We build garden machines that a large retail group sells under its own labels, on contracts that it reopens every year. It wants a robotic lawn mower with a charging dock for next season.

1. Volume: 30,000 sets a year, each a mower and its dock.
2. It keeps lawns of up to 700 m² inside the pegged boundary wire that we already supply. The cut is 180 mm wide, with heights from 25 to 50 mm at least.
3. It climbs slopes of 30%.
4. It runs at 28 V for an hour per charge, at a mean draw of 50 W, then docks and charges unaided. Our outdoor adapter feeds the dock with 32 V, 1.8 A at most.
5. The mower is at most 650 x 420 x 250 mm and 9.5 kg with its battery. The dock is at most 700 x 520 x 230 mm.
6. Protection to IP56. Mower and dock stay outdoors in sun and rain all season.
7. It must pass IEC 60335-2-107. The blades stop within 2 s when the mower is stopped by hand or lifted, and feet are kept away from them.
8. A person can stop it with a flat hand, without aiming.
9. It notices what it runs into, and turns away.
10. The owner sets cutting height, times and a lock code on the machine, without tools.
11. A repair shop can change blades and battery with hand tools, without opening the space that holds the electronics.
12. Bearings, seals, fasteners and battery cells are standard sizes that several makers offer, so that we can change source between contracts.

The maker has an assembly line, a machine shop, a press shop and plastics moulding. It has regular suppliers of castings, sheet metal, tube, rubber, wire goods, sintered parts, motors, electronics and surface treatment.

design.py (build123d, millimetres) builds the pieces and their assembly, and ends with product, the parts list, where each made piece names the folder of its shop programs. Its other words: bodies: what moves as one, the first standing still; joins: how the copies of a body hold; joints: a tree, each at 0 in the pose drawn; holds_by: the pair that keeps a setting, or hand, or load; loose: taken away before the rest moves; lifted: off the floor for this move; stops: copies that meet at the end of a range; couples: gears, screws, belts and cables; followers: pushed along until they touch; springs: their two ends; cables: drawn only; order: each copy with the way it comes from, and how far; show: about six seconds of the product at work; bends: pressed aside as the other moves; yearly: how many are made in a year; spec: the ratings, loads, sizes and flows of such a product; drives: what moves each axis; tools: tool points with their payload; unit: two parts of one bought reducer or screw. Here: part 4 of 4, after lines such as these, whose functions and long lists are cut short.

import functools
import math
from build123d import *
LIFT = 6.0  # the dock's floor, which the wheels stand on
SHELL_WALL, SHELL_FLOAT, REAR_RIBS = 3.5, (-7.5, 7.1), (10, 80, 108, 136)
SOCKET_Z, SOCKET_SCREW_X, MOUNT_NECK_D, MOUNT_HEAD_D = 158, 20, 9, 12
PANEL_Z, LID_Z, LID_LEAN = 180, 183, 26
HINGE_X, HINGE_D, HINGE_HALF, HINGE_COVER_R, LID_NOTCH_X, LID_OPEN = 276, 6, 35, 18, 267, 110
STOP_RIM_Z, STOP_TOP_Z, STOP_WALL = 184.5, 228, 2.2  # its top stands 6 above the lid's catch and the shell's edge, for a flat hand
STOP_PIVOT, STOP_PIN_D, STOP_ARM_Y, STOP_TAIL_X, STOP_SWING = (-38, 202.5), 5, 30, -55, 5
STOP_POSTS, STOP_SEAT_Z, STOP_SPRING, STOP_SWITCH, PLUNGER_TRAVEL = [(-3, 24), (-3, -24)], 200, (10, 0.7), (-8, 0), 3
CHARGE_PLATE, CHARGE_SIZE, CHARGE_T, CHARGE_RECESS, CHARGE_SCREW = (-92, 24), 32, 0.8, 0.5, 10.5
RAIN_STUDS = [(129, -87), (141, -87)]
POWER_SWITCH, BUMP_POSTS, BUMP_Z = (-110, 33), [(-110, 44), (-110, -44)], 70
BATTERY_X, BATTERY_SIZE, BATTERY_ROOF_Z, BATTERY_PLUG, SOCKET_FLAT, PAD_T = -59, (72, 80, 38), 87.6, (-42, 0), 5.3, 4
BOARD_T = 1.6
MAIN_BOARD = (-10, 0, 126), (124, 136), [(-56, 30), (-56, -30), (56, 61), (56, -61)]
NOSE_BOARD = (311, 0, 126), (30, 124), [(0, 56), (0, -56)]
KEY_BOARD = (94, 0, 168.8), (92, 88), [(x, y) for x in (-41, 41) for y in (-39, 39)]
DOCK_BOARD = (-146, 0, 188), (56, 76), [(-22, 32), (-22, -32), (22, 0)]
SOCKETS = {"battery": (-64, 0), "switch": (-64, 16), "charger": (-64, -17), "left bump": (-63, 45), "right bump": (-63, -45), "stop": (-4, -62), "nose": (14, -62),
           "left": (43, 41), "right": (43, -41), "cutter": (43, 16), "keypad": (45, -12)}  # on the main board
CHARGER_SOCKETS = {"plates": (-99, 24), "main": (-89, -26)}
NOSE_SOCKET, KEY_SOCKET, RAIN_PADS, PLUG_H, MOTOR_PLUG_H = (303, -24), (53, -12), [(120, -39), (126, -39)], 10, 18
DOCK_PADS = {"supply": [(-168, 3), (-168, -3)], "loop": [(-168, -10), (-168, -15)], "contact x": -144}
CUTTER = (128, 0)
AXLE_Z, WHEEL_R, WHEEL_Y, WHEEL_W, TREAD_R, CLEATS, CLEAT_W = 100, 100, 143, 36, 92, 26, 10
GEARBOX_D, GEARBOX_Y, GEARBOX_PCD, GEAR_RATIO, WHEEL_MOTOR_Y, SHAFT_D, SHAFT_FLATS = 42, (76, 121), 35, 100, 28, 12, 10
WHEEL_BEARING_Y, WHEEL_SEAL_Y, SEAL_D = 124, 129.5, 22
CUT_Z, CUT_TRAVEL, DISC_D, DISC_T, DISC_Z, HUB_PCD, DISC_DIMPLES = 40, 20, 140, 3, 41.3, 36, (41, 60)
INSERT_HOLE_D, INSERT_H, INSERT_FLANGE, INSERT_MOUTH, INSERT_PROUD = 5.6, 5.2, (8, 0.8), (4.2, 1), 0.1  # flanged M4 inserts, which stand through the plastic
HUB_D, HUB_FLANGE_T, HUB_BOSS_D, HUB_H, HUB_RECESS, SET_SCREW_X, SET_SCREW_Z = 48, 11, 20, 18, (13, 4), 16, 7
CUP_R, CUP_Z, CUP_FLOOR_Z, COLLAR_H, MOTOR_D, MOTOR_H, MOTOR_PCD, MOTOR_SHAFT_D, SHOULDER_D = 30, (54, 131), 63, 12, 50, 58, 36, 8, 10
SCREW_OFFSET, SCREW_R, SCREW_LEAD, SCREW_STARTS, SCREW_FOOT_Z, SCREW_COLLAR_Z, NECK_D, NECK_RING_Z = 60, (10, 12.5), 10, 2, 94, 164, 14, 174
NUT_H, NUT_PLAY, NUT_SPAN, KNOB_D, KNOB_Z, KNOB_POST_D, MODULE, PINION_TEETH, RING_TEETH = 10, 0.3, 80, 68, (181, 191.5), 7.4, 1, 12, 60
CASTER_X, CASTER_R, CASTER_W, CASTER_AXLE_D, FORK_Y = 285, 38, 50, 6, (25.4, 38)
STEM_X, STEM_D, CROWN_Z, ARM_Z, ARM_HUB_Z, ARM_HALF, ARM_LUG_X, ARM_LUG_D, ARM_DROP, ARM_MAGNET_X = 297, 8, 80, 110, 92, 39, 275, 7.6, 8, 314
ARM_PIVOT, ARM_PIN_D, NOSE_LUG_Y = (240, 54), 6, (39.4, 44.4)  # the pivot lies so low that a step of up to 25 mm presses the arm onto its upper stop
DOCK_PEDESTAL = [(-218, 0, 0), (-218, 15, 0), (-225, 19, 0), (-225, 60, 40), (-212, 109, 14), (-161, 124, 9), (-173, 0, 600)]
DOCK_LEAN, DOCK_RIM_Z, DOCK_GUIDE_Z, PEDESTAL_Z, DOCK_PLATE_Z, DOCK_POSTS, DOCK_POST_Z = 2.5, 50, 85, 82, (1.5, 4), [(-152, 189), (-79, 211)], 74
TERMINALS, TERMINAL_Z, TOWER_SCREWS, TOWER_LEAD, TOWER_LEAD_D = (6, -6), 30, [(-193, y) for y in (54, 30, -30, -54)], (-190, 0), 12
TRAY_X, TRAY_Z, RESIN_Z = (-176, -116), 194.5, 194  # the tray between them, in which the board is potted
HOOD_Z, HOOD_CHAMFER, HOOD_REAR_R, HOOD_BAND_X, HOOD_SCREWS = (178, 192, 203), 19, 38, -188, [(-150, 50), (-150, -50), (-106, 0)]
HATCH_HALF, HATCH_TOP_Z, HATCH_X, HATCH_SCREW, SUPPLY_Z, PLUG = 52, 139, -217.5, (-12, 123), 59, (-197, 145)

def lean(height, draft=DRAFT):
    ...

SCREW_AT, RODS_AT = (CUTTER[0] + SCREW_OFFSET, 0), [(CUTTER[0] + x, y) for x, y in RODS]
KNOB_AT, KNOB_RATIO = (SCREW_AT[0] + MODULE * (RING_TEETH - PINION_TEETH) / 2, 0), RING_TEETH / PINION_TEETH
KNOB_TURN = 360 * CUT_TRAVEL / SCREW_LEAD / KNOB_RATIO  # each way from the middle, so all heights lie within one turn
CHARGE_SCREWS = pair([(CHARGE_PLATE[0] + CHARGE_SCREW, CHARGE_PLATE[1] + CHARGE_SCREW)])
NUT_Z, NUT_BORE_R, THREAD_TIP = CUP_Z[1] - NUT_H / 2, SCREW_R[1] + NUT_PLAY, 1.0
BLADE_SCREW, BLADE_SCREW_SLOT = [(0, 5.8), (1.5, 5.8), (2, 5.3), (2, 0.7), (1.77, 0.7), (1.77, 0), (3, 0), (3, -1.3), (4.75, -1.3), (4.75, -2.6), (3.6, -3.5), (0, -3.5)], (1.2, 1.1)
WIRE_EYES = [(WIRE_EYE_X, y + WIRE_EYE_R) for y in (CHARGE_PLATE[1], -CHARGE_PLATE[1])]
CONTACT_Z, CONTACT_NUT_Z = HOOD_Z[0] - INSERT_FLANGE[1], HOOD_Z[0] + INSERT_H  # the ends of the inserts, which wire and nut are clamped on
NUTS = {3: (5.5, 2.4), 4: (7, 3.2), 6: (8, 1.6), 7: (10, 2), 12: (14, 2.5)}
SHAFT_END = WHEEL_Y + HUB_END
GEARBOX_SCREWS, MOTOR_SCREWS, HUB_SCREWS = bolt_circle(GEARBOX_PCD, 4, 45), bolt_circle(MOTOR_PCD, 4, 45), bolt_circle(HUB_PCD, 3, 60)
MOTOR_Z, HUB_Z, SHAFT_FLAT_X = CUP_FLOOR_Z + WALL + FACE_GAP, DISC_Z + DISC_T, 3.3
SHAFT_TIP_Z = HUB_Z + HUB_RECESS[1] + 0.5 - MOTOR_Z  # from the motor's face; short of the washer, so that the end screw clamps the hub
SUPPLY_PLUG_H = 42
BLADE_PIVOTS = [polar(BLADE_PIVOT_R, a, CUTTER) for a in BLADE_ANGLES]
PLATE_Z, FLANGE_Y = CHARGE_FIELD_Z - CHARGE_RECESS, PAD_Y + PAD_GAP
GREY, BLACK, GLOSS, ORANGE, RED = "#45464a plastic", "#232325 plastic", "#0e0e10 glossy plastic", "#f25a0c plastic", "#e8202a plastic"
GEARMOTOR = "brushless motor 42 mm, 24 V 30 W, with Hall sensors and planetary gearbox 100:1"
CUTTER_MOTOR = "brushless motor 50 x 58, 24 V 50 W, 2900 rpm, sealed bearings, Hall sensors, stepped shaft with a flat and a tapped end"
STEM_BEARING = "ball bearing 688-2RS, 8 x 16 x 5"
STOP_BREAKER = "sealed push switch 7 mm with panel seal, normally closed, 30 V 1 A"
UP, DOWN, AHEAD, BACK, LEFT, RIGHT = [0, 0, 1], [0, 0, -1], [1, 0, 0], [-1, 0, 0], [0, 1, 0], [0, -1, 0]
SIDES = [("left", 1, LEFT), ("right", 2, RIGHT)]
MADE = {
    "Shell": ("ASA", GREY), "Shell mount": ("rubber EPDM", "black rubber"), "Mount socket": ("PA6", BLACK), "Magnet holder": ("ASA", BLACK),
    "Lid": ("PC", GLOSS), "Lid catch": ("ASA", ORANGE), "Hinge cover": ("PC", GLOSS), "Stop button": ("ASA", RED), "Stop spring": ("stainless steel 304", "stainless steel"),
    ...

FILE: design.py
STANDARD = {
    "TAPPING 3.5x16": ["Seam screw", "Guard screw"], "TAPPING 3.5x9.5": ["Stop screw", "Knob screw"],
    "TAPPING 3.5x13": ["Hood screw", "Tower screw", "Cover screw", "Front deck screw", "Rear deck screw", "Nose screw", "Front guard screw", "Holder screw", "Socket screw"],
    "TAPPING 2.9x9.5": ["Dock board screw", "Board screw", "Sensor screw", "Keypad screw"], "TAPPING 2.9x13": ["Hinge screw"],
    "ISO7045 M3x8": ["Gearbox screw"], "ISO7045 M4x20": ["Hatch screw"], "ISO7045 M4x8": ["Mount screw"], "ISO7045 M4x12": ["Contact screw"], "ISO7045 M4x16": ["Drive bolt"], "ISO7045 M5x12": ["Wheel screw"],
    "ISO7380 M3x8": ["Plate screw", "Rain stud"], "ISO7380 M4x8": ["Motor screw"], "ISO7380 M4x10": ["Disc screw", "Hub screw"], "ISO4026 M4x12": ["Set screw"],
    "ISO4032 M3": ["Plate nut", "Rain nut"], "ISO4032 M4": ["Hatch nut", "Contact nut", "Terminal nut"], "ISO10511 M4": ["Drive nut"],
    "ISO7089 M4": ["Contact washer"], "ISO7089 M5": ["Wheel washer"], "DIN6799 7": ["Stem clip"], "DIN6799 5": ["Axle clip", "Arm clip"],
    "ISO2338 8x100": ["Guide rod"], "INSERT M4x6": ["Mount insert"], "BEARING 6801": ["Axle inner ring", "Axle outer ring"],
    "ORING 11x2": ["Friction ring"], "MAGNET 8x3": ["Catch magnet"], "MAGNET 6x3": ["Lift magnet"], "MAGNET 12x4": ["Bump magnet"]}


def copies(name, last, first=1):
    return [f"{name}-{k}" for k in range(first, last + 1)]


def one_each(*names, copy=1):
    return [f"{name}-{copy}" for name in names]


def threads(d, pitch, places, z0, z1, male=False):
    return [{"male": male, "d": d, "pitch": pitch, "from": [x, y, z0], "to": [x, y, z1]} for x, y in places]


def unit(name, finish, grams, material="steel", **more):
    return {"bought": name, "finish": finish, "material": material, "grams": grams, **more}


def at(x, y, z):
    """A point of the mower as it stands in the dock."""
    return [x, y, z + LIFT]


def put(names, way=None, travel=60, **more):
    return {"put": [names] if isinstance(names, str) else names, **({"from": way, "travel": travel} if way else {}), **more}


def group(name, *steps):
    return {"group": name, "steps": list(steps)}


def cable(d, *points, finish="black rubber"):
    """Points (x, y, z, heading), on the chassis unless they name another body."""
    return {"d": d, "finish": finish, "through": [[body[0] if body else "chassis", [x, y, z] if body == ["dock"] else at(x, y, z), way] for x, y, z, way, *body in points]}


def plugged(name, high=PLUG_H, sockets=SOCKETS):
    return *sockets[name], MAIN_BOARD[0][2] + BOARD_T + high, DOWN


def drive_steps(k, out):
    inward = [-v for v in out]
    return [group(f"drive {k}", put(f"Drive housing-{k}"), put(one_each("Axle inner ring", "Axle outer ring", copy=k), out), put(f"Gearbox gasket-{k}", inward),
                  put(one_each("Wheel stator", "Wheel rotor", "Gearbox", "Gearbox output", copy=k), inward, 90),  # spigot and bearing centre it before its screws are tightened
                  put(copies("Gearbox screw", 4 * k, 4 * k - 3), out), put(f"Shaft seal-{k}", out), put(f"Drive gasket-{k}", inward, 90)),
            put(f"@drive {k}", out, 180), put(copies("Bolt seal", 4 * k, 4 * k - 3), out), put(copies("Drive bolt", 4 * k, 4 * k - 3), out), put(copies("Drive nut", 4 * k, 4 * k - 3), inward, 12)]


def wheel_steps(k, out):
    return [group(f"wheel {k}", put(f"Rim-{k}"), put(f"Tyre-{k}", out)), put(f"@wheel {k}", out), put(f"Wheel washer-{k}", out), put(f"Wheel screw-{k}", out), put(f"Hub cap-{k}", out)]


DOCK = [*one_each("Dock base", "Dock tower", "Dock hood", "Dock hatch", "Dock board", "Potting", "Hatch screw", "Hatch nut", "Cord grip", "Supply plug"), *copies("Dock board screw", 3), *copies("Hood screw", 3), *copies("Tower screw", 4),
        *(copy for k in (1, 2) for copy in one_each("Dock contact", "Contact insert", "Contact washer", "Contact screw", "Contact nut", "Loop terminal", "Terminal nut", copy=k))]
CHASSIS = [*one_each("Chassis", "Upper housing", "Seam gasket", "Battery", "Battery pad", "Battery socket", "Socket nut", "Vent", "Cover gasket", "Battery cover", "Main switch", "Main switch nut", "Main board", "Charger board", "Nose board", "Keypad board", "Display", "Keypad film",
                     "Stop switch", "Switch nut", "Hinge cover", "Knob washer", "Knob screw", "Bellows", "Lower tie", "Deck", "Left guard", "Right guard", "Nose", "Front guard", "Arm pin", "Arm clip"), "Catch magnet-2",
           *(copy for k in (1, 2) for copy in one_each("Bump sensor", "Sensor screw", "Charging plate", "Plate screw", "Plate nut", "Rain stud", "Rain nut", "Stop spring", "Hinge screw", "Drive housing", "Drive gasket",
                                                       "Wheel stator", "Gearbox", "Gearbox gasket", "Axle outer ring", "Shaft seal", "Guide rod", "Stop washer", "Stop screw", "Rear deck screw", "Front deck screw", copy=k)),
           *(copy for k in range(1, 5) for copy in one_each("Cover screw", "Keypad screw", "Nose screw", "Front guard screw", "Shell mount", "Mount insert", "Mount screw", copy=k)),
           *copies("Seam screw", 16), *copies("Sealing washer", 6), *copies("Board screw", 8), *copies("Key", 5), *copies("Drive bolt", 8), *copies("Bolt seal", 8), *copies("Drive nut", 8), *copies("Gearbox screw", 8), *copies("Guard screw", 6)]
UNDOCK, KEYPAD_Z, DOCK_TOP = 240, KEY_BOARD[0][2], DOCK_BOARD[0][2] + BOARD_T

product = {
    "name": "Robotic lawn mower with charging dock",
    "yearly": 30000,
    "pieces": {
        **{name: {"folder": name.lower().replace(" ", "_"), "material": material, "finish": finish} for name, (material, finish) in MADE.items()},
        **{name: {"bought": size} for size, names in STANDARD.items() for name in names},
        "Wheel stator": unit(GEARMOTOR, "black paint", 230), "Wheel rotor": unit(GEARMOTOR, "steel", 70),
        "Gearbox": unit(GEARMOTOR, "steel", 260, threads=threads(3, 0.5, GEARBOX_SCREWS, GEARBOX_Y[1], GEARBOX_Y[1] - 7)),
        "Gearbox output": unit(GEARMOTOR, "steel", 140, threads=threads(5, 0.8, [(0, 0)], SHAFT_END, SHAFT_END - 13)),
        "Cutter stator": unit(CUTTER_MOTOR, "black paint", 320, threads=threads(4, 0.7, MOTOR_SCREWS, 0, 7)),
        "Cutter rotor": unit(CUTTER_MOTOR, "steel", 130, threads=threads(4, 0.7, [(0, 0)], SHAFT_TIP_Z, SHAFT_TIP_Z + 11)),
        "Stem inner ring": unit(STEM_BEARING, "steel", 1.3), "Stem outer ring": unit(STEM_BEARING, "steel", 2.5),
        "Shaft seal": unit("radial shaft seal 12 x 22 x 5, NBR", "black rubber", 2, "rubber NBR"),
        "Battery": unit("lithium-ion battery pack 28 V 3 Ah, 7 x 18650, with protection board, fuse, thermistor and 3-pole plug", "blue plastic", 400, "PVC"),
        "Stop switch": unit(STOP_BREAKER, BLACK, 4, "PA6", threads=threads(7, 0.75, [(0, 0)], 3, -2, True)), "Stop plunger": unit(STOP_BREAKER, RED, 0.3, "PA6"),
        "Switch nut": unit("panel nut M7 x 0.75", "nickel", 0.8, "brass", threads=threads(7, 0.75, [(0, 0)], 0, NUTS[7][1])),
        "Main switch": unit("sealed toggle switch 6 mm with panel seal, 30 V 6 A", BLACK, 5, "PA6", threads=threads(6, 0.75, [(0, 0)], 5, -2, True)),
        "Main switch nut": unit("panel nut M6 x 0.75", "nickel", 0.4, "brass", threads=threads(6, 0.75, [(0, 0)], 0, NUTS[6][1])),
        "Bump sensor": unit("linear Hall sensor module 3.3 V, 60 mV/mT", "green plastic", 1, "FR4"),
        "Key": unit("tactile switch 6 x 6 x 9.5, 12 V 50 mA", BLACK, 0.4, "PA6"), "Display": unit("LCD module 21 x 45, 3.3 V, I2C", "#8a9a86 plastic", 9, "glass"),
        "Loop terminal": unit("push-in wire terminal with M4 stud, 60 V 6 A", BLACK, 3, "brass", threads=threads(4, 0.7, [(0, 0)], -10, -2, True)),
        "Sealing washer": unit("bonded sealing washer M3, 7 x 1", "black rubber", 0.2, "rubber NBR"), "Bolt seal": unit("bonded sealing washer M4, 8 x 1", "black rubber", 0.2, "rubber NBR"),
        "Vent": unit("push-in vent plug with PTFE membrane for a 6 mm hole, IP67", "black rubber", 0.3, "rubber EPDM"),
        "Guide bush": unit("sintered bronze bush 8 x 12 x 8", "bronze", 3.4, "sintered bronze"),
        "Seam gasket": unit("closed-cell EPDM foam cord 4 mm, its ends bonded", "black foam", 7, "foam"),
        "Potting": unit("two-part polyurethane potting resin", BLACK, 65, "TPU"),
        **dict.fromkeys(("Lower tie", "Upper tie"), unit("cable tie 4.8 mm", BLACK, 1.5, "PA6")),
        **dict.fromkeys(("Hub washer", "Knob washer", "Stop washer"), unit("wide washer ISO 7093 M4, stainless", "stainless steel", 0.8, "stainless steel 304")),
        **dict.fromkeys(("Disc insert", "Contact insert"), unit("flanged heat-set insert M4 for a 5.6 mm hole", "brass", 0.9, "brass", threads=threads(4, 0.7, [(0, 0)], INSERT_MOUTH[1] - INSERT_H, INSERT_FLANGE[1]))),
        "Battery socket": unit("keyed panel socket M12 with a flat, 3 poles, 60 V 12 A", BLACK, 4, "PA6", threads=threads(12, 1, [(0, 0)], 10, 1, True)),
        "Socket nut": unit("panel nut M12 x 1", "nickel", 1.3, "brass", threads=threads(12, 1, [(0, 0)], 0, NUTS[12][1])),
        "Cord grip": unit("strain relief grommet for 5 mm cord", "black rubber", 1, "rubber"),
        "Supply plug": unit("sealed inline plug, 2 poles, 32 V 3 A", BLACK, 12, "PVC")},
    "bodies": {
        "dock": DOCK, "chassis": CHASSIS,
        **{f"{side} wheel": one_each("Rim", "Tyre", "Hub cap", "Wheel washer", "Wheel screw", "Gearbox output", "Axle inner ring", copy=k) for side, k, _ in SIDES},
        **{f"{side} rotor": [f"Wheel rotor-{k}"] for side, k, _ in SIDES},
        "carriage": [*one_each("Motor cup", "Motor gasket", "Cutter stator", "Upper tie"), *copies("Motor screw", 4), *copies("Guide bush", 2)],
        "knob": ["Height knob-1"], "height screw": one_each("Height screw", "Friction ring"),
        "cutter": [*one_each("Cutter rotor", "Disc hub", "Set screw", "Hub washer", "Hub screw", "Blade disc"), *copies("Disc screw", 3), *copies("Disc insert", 3), *copies("Blade screw", 3)],
        **{f"blade {k}": [f"Blade-{k}"] for k in (1, 2, 3)},
        "caster arm": [*one_each("Caster arm", "Lift magnet"), *copies("Stem outer ring", 2)],
        "fork": [*one_each("Caster fork", "Caster stem", "Stem clip", "Caster axle", "Axle clip"), *copies("Stem inner ring", 2)],
        "caster": copies("Caster half", 2),
        "lid": one_each("Lid", "Lid catch", "Catch magnet"),
        "stop button": ["Stop button-1"], "plunger": ["Stop plunger-1"],
        "shell": ["Shell-1", *copies("Mount socket", 4), *copies("Socket screw", 8), *copies("Magnet holder", 2), *copies("Bump magnet", 2), *copies("Holder screw", 4)]},
    # Bearings are a light push fit on shafts and in moulded seats, and shoulders, clips and seals keep them there; the caster's halves are welded by hot plate
    # The wheel, gearbox, motor, hub, disc, blade and set screws have a locking patch in their threads
    "joins": [
        ["Lid catch-1", "Lid-1", "glue"], ["Catch magnet-1", "Lid catch-1", "glue"], ["Catch magnet-2", "Upper housing-1", "glue"], ["Lift magnet-1", "Caster arm-1", "glue"],
        ["Keypad film-1", "Upper housing-1", "glue"], ["Keypad film-1", "Display-1", "glue"], ["Display-1", "Keypad board-1", "solder"], *([key, "Keypad board-1", "solder"] for key in copies("Key", 5)),
        ["Battery pad-1", "Battery-1", "glue"], ["Vent-1", "Chassis-1", "press"], ["Cord grip-1", "Dock base-1", "press"], ["Potting-1", "Dock tower-1", "glue"],
        ["Bellows-1", "Chassis-1", "press"], ["Lower tie-1", "Bellows-1", "clamp"], ["Upper tie-1", "Motor cup-1", "clamp"],
        ["Caster half-1", "Caster half-2", "weld"], ["Caster stem-1", "Caster fork-1", "press"],
        *([f"{a}-{k}", f"{b}-{k}", how] for k in (1, 2) for a, b, how in (
            ("Tyre", "Rim", "press"), ("Hub cap", "Rim", "snap"), ("Axle outer ring", "Drive housing", "press"), ("Shaft seal", "Drive housing", "press"),
            ("Axle inner ring", "Gearbox output", "press"), ("Bump magnet", "Magnet holder", "glue"))),
        *([f"{a}-{k}", f"{b}-1", "press"] for k in (1, 2) for a, b in (("Guide rod", "Chassis"), ("Guide bush", "Motor cup"), ("Contact insert", "Dock tower"))),
        *([ring, "Caster arm-1", "press"] for ring in copies("Stem outer ring", 2)), *([ring, "Caster stem-1", "press"] for ring in copies("Stem inner ring", 2)),
        *([insert, "Blade disc-1", "press"] for insert in copies("Disc insert", 3)), *([f"Mount insert-{k}", f"Shell mount-{k}", "overmould"] for k in range(1, 5))],
    "joints": [
        {"name": "undock", "type": "slide", "on": "dock", "moves": "chassis", "at": at(0, 0, 0), "axis": AHEAD, "range": [0, UNDOCK], "loose": True},
        *({"name": f"{side} wheel", "type": "hinge", "on": "chassis", "moves": f"{side} wheel", "at": at(0, out[1] * WHEEL_BEARING_Y, AXLE_Z), "axis": LEFT} for side, _, out in SIDES),
        *({"name": f"{side} rotor", "type": "hinge", "on": "chassis", "moves": f"{side} rotor", "at": at(0, out[1] * GEARBOX_Y[0], AXLE_Z), "axis": LEFT} for side, _, out in SIDES),
        {"name": "knob", "type": "hinge", "on": "chassis", "moves": "knob", "at": at(*KNOB_AT, KNOB_Z[0]), "axis": UP, "range": [-KNOB_TURN, KNOB_TURN]},
        {"name": "height screw", "type": "hinge", "on": "chassis", "moves": "height screw", "at": at(*SCREW_AT, NECK_RING_Z), "axis": UP, "holds_by": ["Friction ring-1", "Upper housing-1"]},
        {"name": "height", "type": "slide", "on": "chassis", "moves": "carriage", "at": at(*RODS_AT[0], CUP_Z[1]), "axis": UP, "range": [-CUT_TRAVEL, CUT_TRAVEL]},
        {"name": "cutter", "type": "hinge", "on": "carriage", "moves": "cutter", "at": at(*CUTTER, MOTOR_Z), "axis": UP},
        *({"name": f"blade {k}", "type": "hinge", "on": "cutter", "moves": f"blade {k}", "at": at(*pivot, CUT_Z), "axis": UP} for k, pivot in enumerate(BLADE_PIVOTS, 1)),
        {"name": "caster drop", "type": "hinge", "on": "chassis", "moves": "caster arm", "at": at(ARM_PIVOT[0], 0, ARM_PIVOT[1]), "axis": LEFT, "range": [0, ARM_DROP], "lifted": True, "holds_by": "load"},
        {"name": "caster swivel", "type": "hinge", "on": "caster arm", "moves": "fork", "at": at(STEM_X, 0, ARM_HUB_Z), "axis": UP},
        {"name": "caster roll", "type": "hinge", "on": "fork", "moves": "caster", "at": at(CASTER_X, 0, CASTER_R), "axis": LEFT},
        {"name": "lid", "type": "hinge", "on": "chassis", "moves": "lid", "at": at(HINGE_X, 0, LID_Z), "axis": LEFT, "range": [0, LID_OPEN], "holds_by": "hand"},
        {"name": "stop", "type": "hinge", "on": "chassis", "moves": "stop button", "at": at(STOP_PIVOT[0], 0, STOP_PIVOT[1]), "axis": LEFT, "range": [0, STOP_SWING]},
        {"name": "plunger", "type": "slide", "on": "chassis", "moves": "plunger", "at": at(*STOP_SWITCH, PANEL_Z), "axis": DOWN, "range": [0, PLUNGER_TRAVEL]},
        # The shell is snapped onto four rubber posts, which bend every way and bring it back; only its fore-and-aft float is a joint
        {"name": "bump", "type": "slide", "on": "chassis", "moves": "shell", "at": at(CUTTER[0], 0, SOCKET_Z), "axis": AHEAD, "range": list(SHELL_FLOAT)}],
    "stops": [
        {"joint": "height", "at": -CUT_TRAVEL, "between": ["Motor cup-1", "Chassis-1"]}, {"joint": "height", "at": CUT_TRAVEL, "between": ["Motor cup-1", "Upper housing-1"]},
        {"joint": "caster drop", "at": 0, "between": ["Caster arm-1", "Chassis-1"]}, {"joint": "caster drop", "at": ARM_DROP, "between": ["Caster arm-1", "Nose-1"]},
        *({"joint": "bump", "at": end, "between": ["Shell-1", "Upper housing-1"]} for end in SHELL_FLOAT),
        {"joint": "lid", "at": 0, "between": ["Lid catch-1", "Upper housing-1"]}, {"joint": "lid", "at": LID_OPEN, "between": ["Lid-1", "Upper housing-1"]},
        *({"joint": "stop", "at": end, "between": ["Stop button-1", "Upper housing-1"]} for end in (0, STOP_SWING))],
    "couples": [
        *({"follows": f"{side} rotor", "drive": f"{side} wheel", "ratio": GEAR_RATIO, "between": one_each("Wheel rotor", "Gearbox output", copy=k), "unit": True} for side, k, _ in SIDES),
        {"follows": "height screw", "drive": "knob", "ratio": KNOB_RATIO, "between": ["Height screw-1", "Height knob-1"]},
        {"follows": "height", "drive": "height screw", "ratio": -SCREW_LEAD / 360, "starts": SCREW_STARTS, "between": ["Motor cup-1", "Height screw-1"]}],
    "followers": [{"joint": "plunger", "between": ["Stop plunger-1", "Stop button-1"], "toward": -1}],
    "drives": [
        *({"joint": f"{side} wheel", "by": one_each("Wheel stator", "Wheel rotor", copy=k), "rated": 3, "peak": 4.5, "speed": 288} for side, k, _ in SIDES),
        {"joint": "cutter", "by": ["Cutter stator-1", "Cutter rotor-1"], "rated": 0.16, "peak": 0.23, "speed": 17400}],
    "tools": [{"on": "Blade disc-1", "at": at(*CUTTER, CUT_Z), "payload_kg": 0}],
    "springs": [{"copy": f"Stop spring-{k}", "from": ["chassis", at(*post, STOP_SEAT_Z)], "to": ["stop button", at(*post, STOP_TOP_Z - STOP_WALL)]} for k, post in enumerate(STOP_POSTS, 1)],
    "bends": [*([f"Shell mount-{k}", f"Mount socket-{k}"] for k in range(1, 5)), ["Bellows-1", "Motor cup-1"], ["Bellows-1", "Upper tie-1"]],
    # Rails: the adapter gives 32 V, limited to 1.8 A, to the dock board, which feeds the two contacts through a 3 A fuse and pulses the boundary loop from 12 V through a ballast of 4.7 ohm.
    #   The battery gives 28 V, 6 A with all motors at their limits and at full speed, through the main switch and a 6.3 A fuse to the main board, whose converters give 5 V, 0.5 A and 3.3 V, 0.2 A, and shut down under 21 V.
    # Charging plates: one core each to the charger board, which has four cores to the main board and lives on the dock's supply: it takes 0.15 A and charges to 27.9 V by itself, and 1.5 A to 29.3 V while the processor asks for it.
    # Wheel motors: one 2.5 A three-phase bridge each, limited to 1.5 A. Cutter motor (2.7 A rated): six MOSFETs, limited to 3.6 A. Each has a shunt and a comparator, and the processor reads all three currents.
    #   Phases and Hall sensors share one eight-core lead. The cutter's brake is a relay that shorts its windings through resistors whenever it is not powered, and stops the disc in about a second.
    # Stop switch: two cores to the main board, where it holds on the brake relay and the MOSFET that feeds all bridges; pressed, it drops both, and the processor waits for the start key.
    # Bump sensors: three cores each to analogue inputs. Boundary coils and lift sensor: on the nose board, six cores. Tilt sensor: on the main board. Keys, display and rain studs: on the keypad board, six cores.
    # The leads from the upper housing are over 200 long, are plugged in while it is held 120 above the chassis, and then lie in loops over the main board.
    "cables": [
        cable(4, (*BATTERY_PLUG, BATTERY_ROOF_Z + 10, UP), (-58, 0, 114, BACK), (-96, 0, 114, BACK), (-110, 0, 128, UP), (-110, 0, 136, UP), (-97, 0, 149.5, AHEAD), (-76, 0, 149.5, AHEAD), plugged("battery"), finish="red plastic"),
        cable(3, (*POWER_SWITCH, 66, UP), (-109, 28, 100, UP), (-109, 14, 137, UP), (-98, 14, 148, AHEAD), (-75, 16, 148, AHEAD), plugged("switch"), finish="red plastic"),
        *(cable(5, (0, out[1] * WHEEL_MOTOR_Y, AXLE_Z + 10, [0, -out[1], 0]), (18, out[1] * 10, 108, AHEAD), (54, out[1] * 36, 106, AHEAD), (75, out[1] * 41, 126, UP), (75, out[1] * 41, 146, UP),
                (59, out[1] * 41, 162, BACK), plugged(side, MOTOR_PLUG_H), plugged(side)) for side, _, out in SIDES),
        cable(5, (CUTTER[0] - 8, 0, MOTOR_Z + MOTOR_H, UP, "carriage"), (CUTTER[0] - 24, 0, MOTOR_Z + MOTOR_H + 16, BACK, "carriage"),
              (0, 8, 160, BACK), (-17, 25, 161, LEFT), (0, 42, 162, AHEAD), (28, 23, 162, [1, -0.5, 0]), plugged("cutter", MOTOR_PLUG_H), plugged("cutter")),
        cable(3.5, (*NOSE_SOCKET, NOSE_BOARD[0][2] + BOARD_T + 8, UP), (290, -28, 147, BACK), (220, -58, 145, BACK), (110, -62, 145, BACK), (26, -62, 149, BACK), plugged("nose"), finish="grey plastic"),
        cable(3.5, (*KEY_SOCKET, KEYPAD_Z, DOWN), (*KEY_SOCKET, 163, DOWN), (42, -19, 151, [-1, -0.5, 0]), (15, -32, 151, BACK), (-40, -32, 151, BACK), (-52, -20, 151, LEFT), (-40, -8, 151, AHEAD),
              (33, -11, 150, AHEAD), plugged("keypad"), finish="grey plastic"),
        cable(2.5, (*STOP_SWITCH, PANEL_Z - 19, DOWN), (-10, 9, 152, [-0.3, 1, 0]), (-26, 36, 153, [-0.6, 1, 0]), (-44, 46, 155, BACK), (-59, 30, 156, RIGHT), (-59, -38, 156, RIGHT), (-38, -60, 150, AHEAD),
              (-14, -62, 147, AHEAD), plugged("stop")),
        *(cable(2.5, (x - 5, y, BUMP_Z + 6, UP), (-109, y, 110, UP), (-108, y, 137, UP), (-98, y, 147, AHEAD), (-73, SOCKETS[f"{side} bump"][1], 147, AHEAD), plugged(f"{side} bump"), finish="grey plastic")
          for (side, _, _), (x, y) in zip(SIDES, BUMP_POSTS)),
        cable(1.8, (*CHARGE_SCREWS[0], PLATE_Z + CHARGE_T - 8, DOWN), (-74, 34, 142, AHEAD), (-50, 32, 147, AHEAD), (4, 28, 147, AHEAD), (15, 17, 147, RIGHT), (4, 8, 147, BACK), (-60, 25, 145, BACK), (-91, 25, 145, BACK),
              plugged("plates", sockets=CHARGER_SOCKETS), finish="red plastic"),
        cable(1.8, (*CHARGE_SCREWS[1], PLATE_Z + CHARGE_T - 8, DOWN), (-74, -35, 142, AHEAD), (-50, -40, 147, AHEAD), (8, -46, 147, AHEAD), (19, -35, 147, LEFT), (8, -24, 146, BACK), (-60, 22.5, 145, BACK), (-91, 22.5, 145, BACK),
              plugged("plates", sockets=CHARGER_SOCKETS)),
        cable(3.5, (*CHARGER_SOCKETS["main"], plugged("charger")[2], UP), (-76.5, -21.5, 150, [1, 0.35, 0]), plugged("charger"), finish="red plastic"),
        *(cable(1.4, (*stud, PANEL_Z - 8, DOWN), (stud[0], -78, 163, LEFT), (pad[0], -47, 161, LEFT), (*pad, KEYPAD_Z, UP)) for stud, pad in zip(RAIN_STUDS, RAIN_PADS)),
        cable(5, (*PLUG, DOCK_PLATE_Z[1] + SUPPLY_PLUG_H, UP, "dock"), (-211, 134, 64, [-0.8, -0.6, 0], "dock"), (-234, 70, 50, [-0.2, -1, -0.2], "dock"), (-241, 18, 50, [0, -1, 0.3], "dock"), (-222, 0, SUPPLY_Z, AHEAD, "dock"),
              (-204, 0, SUPPLY_Z, AHEAD, "dock"), (-188.5, 0, SUPPLY_Z + 17, UP, "dock"), (-188.5, 0, 170, UP, "dock")),
        *(cable(1.8, (-188.5, y / 3, 170, UP, "dock"), (-186, y, 188, UP, "dock"), (x - 8, y, TRAY_Z + 3, AHEAD, "dock"), (x, y, DOCK_TOP, DOWN, "dock")) for x, y in DOCK_PADS["supply"]),

        *(cable(1.6, (u, v, DOCK_TOP, UP, "dock"), (u - 8, v, TRAY_Z + 3, BACK, "dock"), (-191, v, 180, DOWN, "dock"), (-193.5, y / 3, 100, DOWN, "dock"), (-193.5, y / 3, 76, DOWN, "dock"), (-195, y * 0.7, 50, DOWN, "dock"),
                (DOCK_PEDESTAL[0][0] + 12, y, TERMINAL_Z, BACK, "dock")) for y, (u, v) in zip(TERMINALS, DOCK_PADS["loop"])),
        *(cable(1.6, (x + 3, y, CONTACT_NUT_Z + 2, AHEAD, "dock"), (x + 10, y, HOOD_Z[0] + 4.7, AHEAD, "dock"), (DOCK_PADS["contact x"], y, DOCK_BOARD[0][2], UP, "dock")) for x, y in WIRE_EYES)],
    "order": [
        put("Dock base-1"), put(copies("Loop terminal", 2), [-1, 0, lean(1, DOCK_LEAN)]), put(copies("Terminal nut", 2), [1, 0, -lean(1, DOCK_LEAN)], 15), put("Cord grip-1", BACK),
        group("tower", put("Dock tower-1"), put(copies("Contact insert", 2), DOWN), put(copies("Dock contact", 2), DOWN), put(copies("Contact washer", 2), DOWN), put(copies("Contact screw", 2), DOWN), put(copies("Contact nut", 2), UP),
              put("Dock board-1", UP), put(copies("Dock board screw", 3), UP), put("Potting-1", in_place="poured"), put("Hatch nut-1", UP, 80), put("Dock hatch-1", BACK), put("Hatch screw-1", BACK),
              put("Dock hood-1", UP, 130), put(copies("Hood screw", 3), DOWN)),
        put("@tower", UP), put(copies("Tower screw", 4), DOWN, 90), put("Supply plug-1", UP),
        group("mower",
              put("Chassis-1"), put(copies("Guide rod", 2), UP), put("Vent-1", UP, 90), put("Battery socket-1", DOWN), put("Socket nut-1", UP), put("Main switch-1", UP, 100), put("Main switch nut-1", DOWN), put(copies("Bump sensor", 2), UP, 80), put(copies("Sensor screw", 2), UP, 80),
              *(step for _, k, out in SIDES for step in drive_steps(k, out)),
              put("Bellows-1", UP), put("Lower tie-1", in_place="tied"),
              group("cutter drive", put("Motor cup-1"), put("Guide bush-1", DOWN), put("Guide bush-2", UP), put("Motor gasket-1", UP, 110), put(["Cutter stator-1", "Cutter rotor-1"], UP, 110), put(copies("Motor screw", 4), DOWN),
                    put("Disc hub-1", DOWN), put("Hub washer-1", DOWN), put("Hub screw-1", DOWN), put("Set screw-1", AHEAD), put("Height screw-1", UP, 50, lead=SCREW_LEAD, at=at(*SCREW_AT, NUT_Z)), put("Friction ring-1", UP)),
              put("@cutter drive", UP, 140), put("Upper tie-1", in_place="tied"), put(one_each("Main board", "Charger board", "Nose board"), UP), put(copies("Board screw", 8), UP), put("Seam gasket-1", UP, 80),
              group("top", put("Upper housing-1"), put("Catch magnet-2", DOWN), put(["Stop switch-1", "Stop plunger-1"], DOWN), put("Switch nut-1", UP), put(copies("Stop spring", 2), UP), put("Stop button-1", UP),
                    put(copies("Stop washer", 2), UP), put(copies("Stop screw", 2), UP),
                    group("keypad", put("Keypad board-1"), put(["Display-1", *copies("Key", 5)], UP)), put("@keypad", DOWN), put(copies("Keypad screw", 4), DOWN), put("Keypad film-1", UP),
                    put(copies("Charging plate", 2), UP), put(copies("Plate screw", 2) + copies("Rain stud", 2), UP), put(copies("Sealing washer", 6), DOWN), put(copies("Plate nut", 2) + copies("Rain nut", 2), DOWN),
                    put("Height knob-1", UP), put("Knob washer-1", UP), put("Knob screw-1", UP),
                    group("hinged lid", put("Hinge cover-1"), group("lid", put("Lid catch-1"), put("Catch magnet-1", DOWN), put("Lid-1", DOWN)),
                          put("@lid", DOWN, turn={"at": at(HINGE_X, 0, LID_Z), "axis": LEFT, "angle": 135})),
                    put("@hinged lid", UP), put(copies("Hinge screw", 2), DOWN)),
              put("@top", UP, 80), put(copies("Seam screw", 16), DOWN, 30),
              group("battery", put("Battery-1"), put("Battery pad-1", UP)), put("@battery", DOWN), put("Cover gasket-1", DOWN), put("Battery cover-1", DOWN), put(copies("Cover screw", 4), DOWN),
              group("nose", put("Nose-1"), put("Front guard-1", DOWN), put(copies("Front guard screw", 4), DOWN),
                    group("caster", put("Caster arm-1"), put("Lift magnet-1", UP), put(["Stem inner ring-1", "Stem outer ring-1"], DOWN),
                          put("Caster fork-1", DOWN), put("Caster stem-1", DOWN, 70),  # a tube through the empty upper seat backs the lower bearing's inner ring
                          put(["Stem inner ring-2", "Stem outer ring-2"], UP),  # pressed on both rings at once, with the anvil under the stem's head
                          put("Stem clip-1", BACK, 12), group("roller", put("Caster half-1"), put("Caster half-2", RIGHT)),
                          put("@roller", DOWN), put("Caster axle-1", RIGHT, 90), put("Axle clip-1", BACK, 20)),
                    put("@caster", UP, 120), put("Arm pin-1", RIGHT, 110), put("Arm clip-1", BACK, 20)),
              put("@nose", DOWN), put(copies("Nose screw", 4), DOWN, 90),
              group("deck", put("Deck-1"), put(["Left guard-1", "Right guard-1"], UP), put(copies("Guard screw", 6), DOWN)),
              put("@deck", DOWN, 90), put(copies("Rear deck screw", 2) + copies("Front deck screw", 2), DOWN),
              group("disc", put("Blade disc-1"), put(copies("Disc insert", 3), UP), put(copies("Blade", 3), DOWN), put(copies("Blade screw", 3), DOWN)), put("@disc", DOWN), put(copies("Disc screw", 3), DOWN),
              *(step for k in range(1, 5) for step in (group(f"mount {k}", put(f"Mount insert-{k}"), put(f"Shell mount-{k}", UP)), put(f"@mount {k}", UP))), put(copies("Mount screw", 4), DOWN, 20),
              *(step for _, k, out in SIDES for step in wheel_steps(k, out)),
              group("shell", put("Shell-1"), put(copies("Mount socket", 4), DOWN), put(copies("Socket screw", 8), DOWN),
                    *(step for k in (1, 2) for step in (group(f"holder {k}", put(f"Magnet holder-{k}"), put(f"Bump magnet-{k}", UP)), put(f"@holder {k}", DOWN))), put(copies("Holder screw", 4), DOWN)),
              put("@shell", UP, 180)),
        put("@mower", AHEAD, 600)],
    "show": [
        {"move": {"lid": 70}, "seconds": 0.8}, {"move": {"knob": KNOB_TURN}, "seconds": 1}, {"move": {"lid": 0}, "seconds": 0.6},
        {"move": {"undock": UNDOCK, "left wheel": math.degrees(UNDOCK / WHEEL_R), "right wheel": math.degrees(UNDOCK / WHEEL_R), "caster roll": math.degrees(UNDOCK / CASTER_R), "cutter": -2160}, "seconds": 2, "steady": True},
        {"move": {"stop": STOP_SWING}, "seconds": 0.3}, {"move": {"stop": 0, "caster swivel": 180}, "seconds": 0.4},
        {"move": {"undock": 0, "left wheel": 0, "right wheel": 0, "caster roll": 2 * math.degrees(UNDOCK / CASTER_R)}, "seconds": 1.5}],
    "spec": {"grams": 10000, "volts": 28, "watts": 50, "ip": 56, "run_hours": 1}}  # 8.3 kg for the mower with its battery, 1.7 kg for the dock
product["pieces"]["Keypad film"]["flexible"] = True  # the keys are pressed through it
for name in ("Disc screw", "Hub screw", "Motor screw"):
    product["pieces"][name]["finish"] = "zinc steel"
for name in ("Rain stud", "Plate screw"):
    product["pieces"][name]["finish"] = "stainless steel"
product["pieces"]["Blade screw"]["threads"] = threads(4, 0.7, [(0, 0)], BLADE_SCREW[0][1], BLADE_SCREW[3][1], True)
product["pieces"]["Disc hub"]["threads"] = [*threads(4, 0.7, HUB_SCREWS, 0, HUB_FLANGE_T), {"male": False, "d": 4, "pitch": 0.7, "from": [SET_SCREW_X, 0, SET_SCREW_Z], "to": [MOTOR_SHAFT_D / 2, 0, SET_SCREW_Z]}]
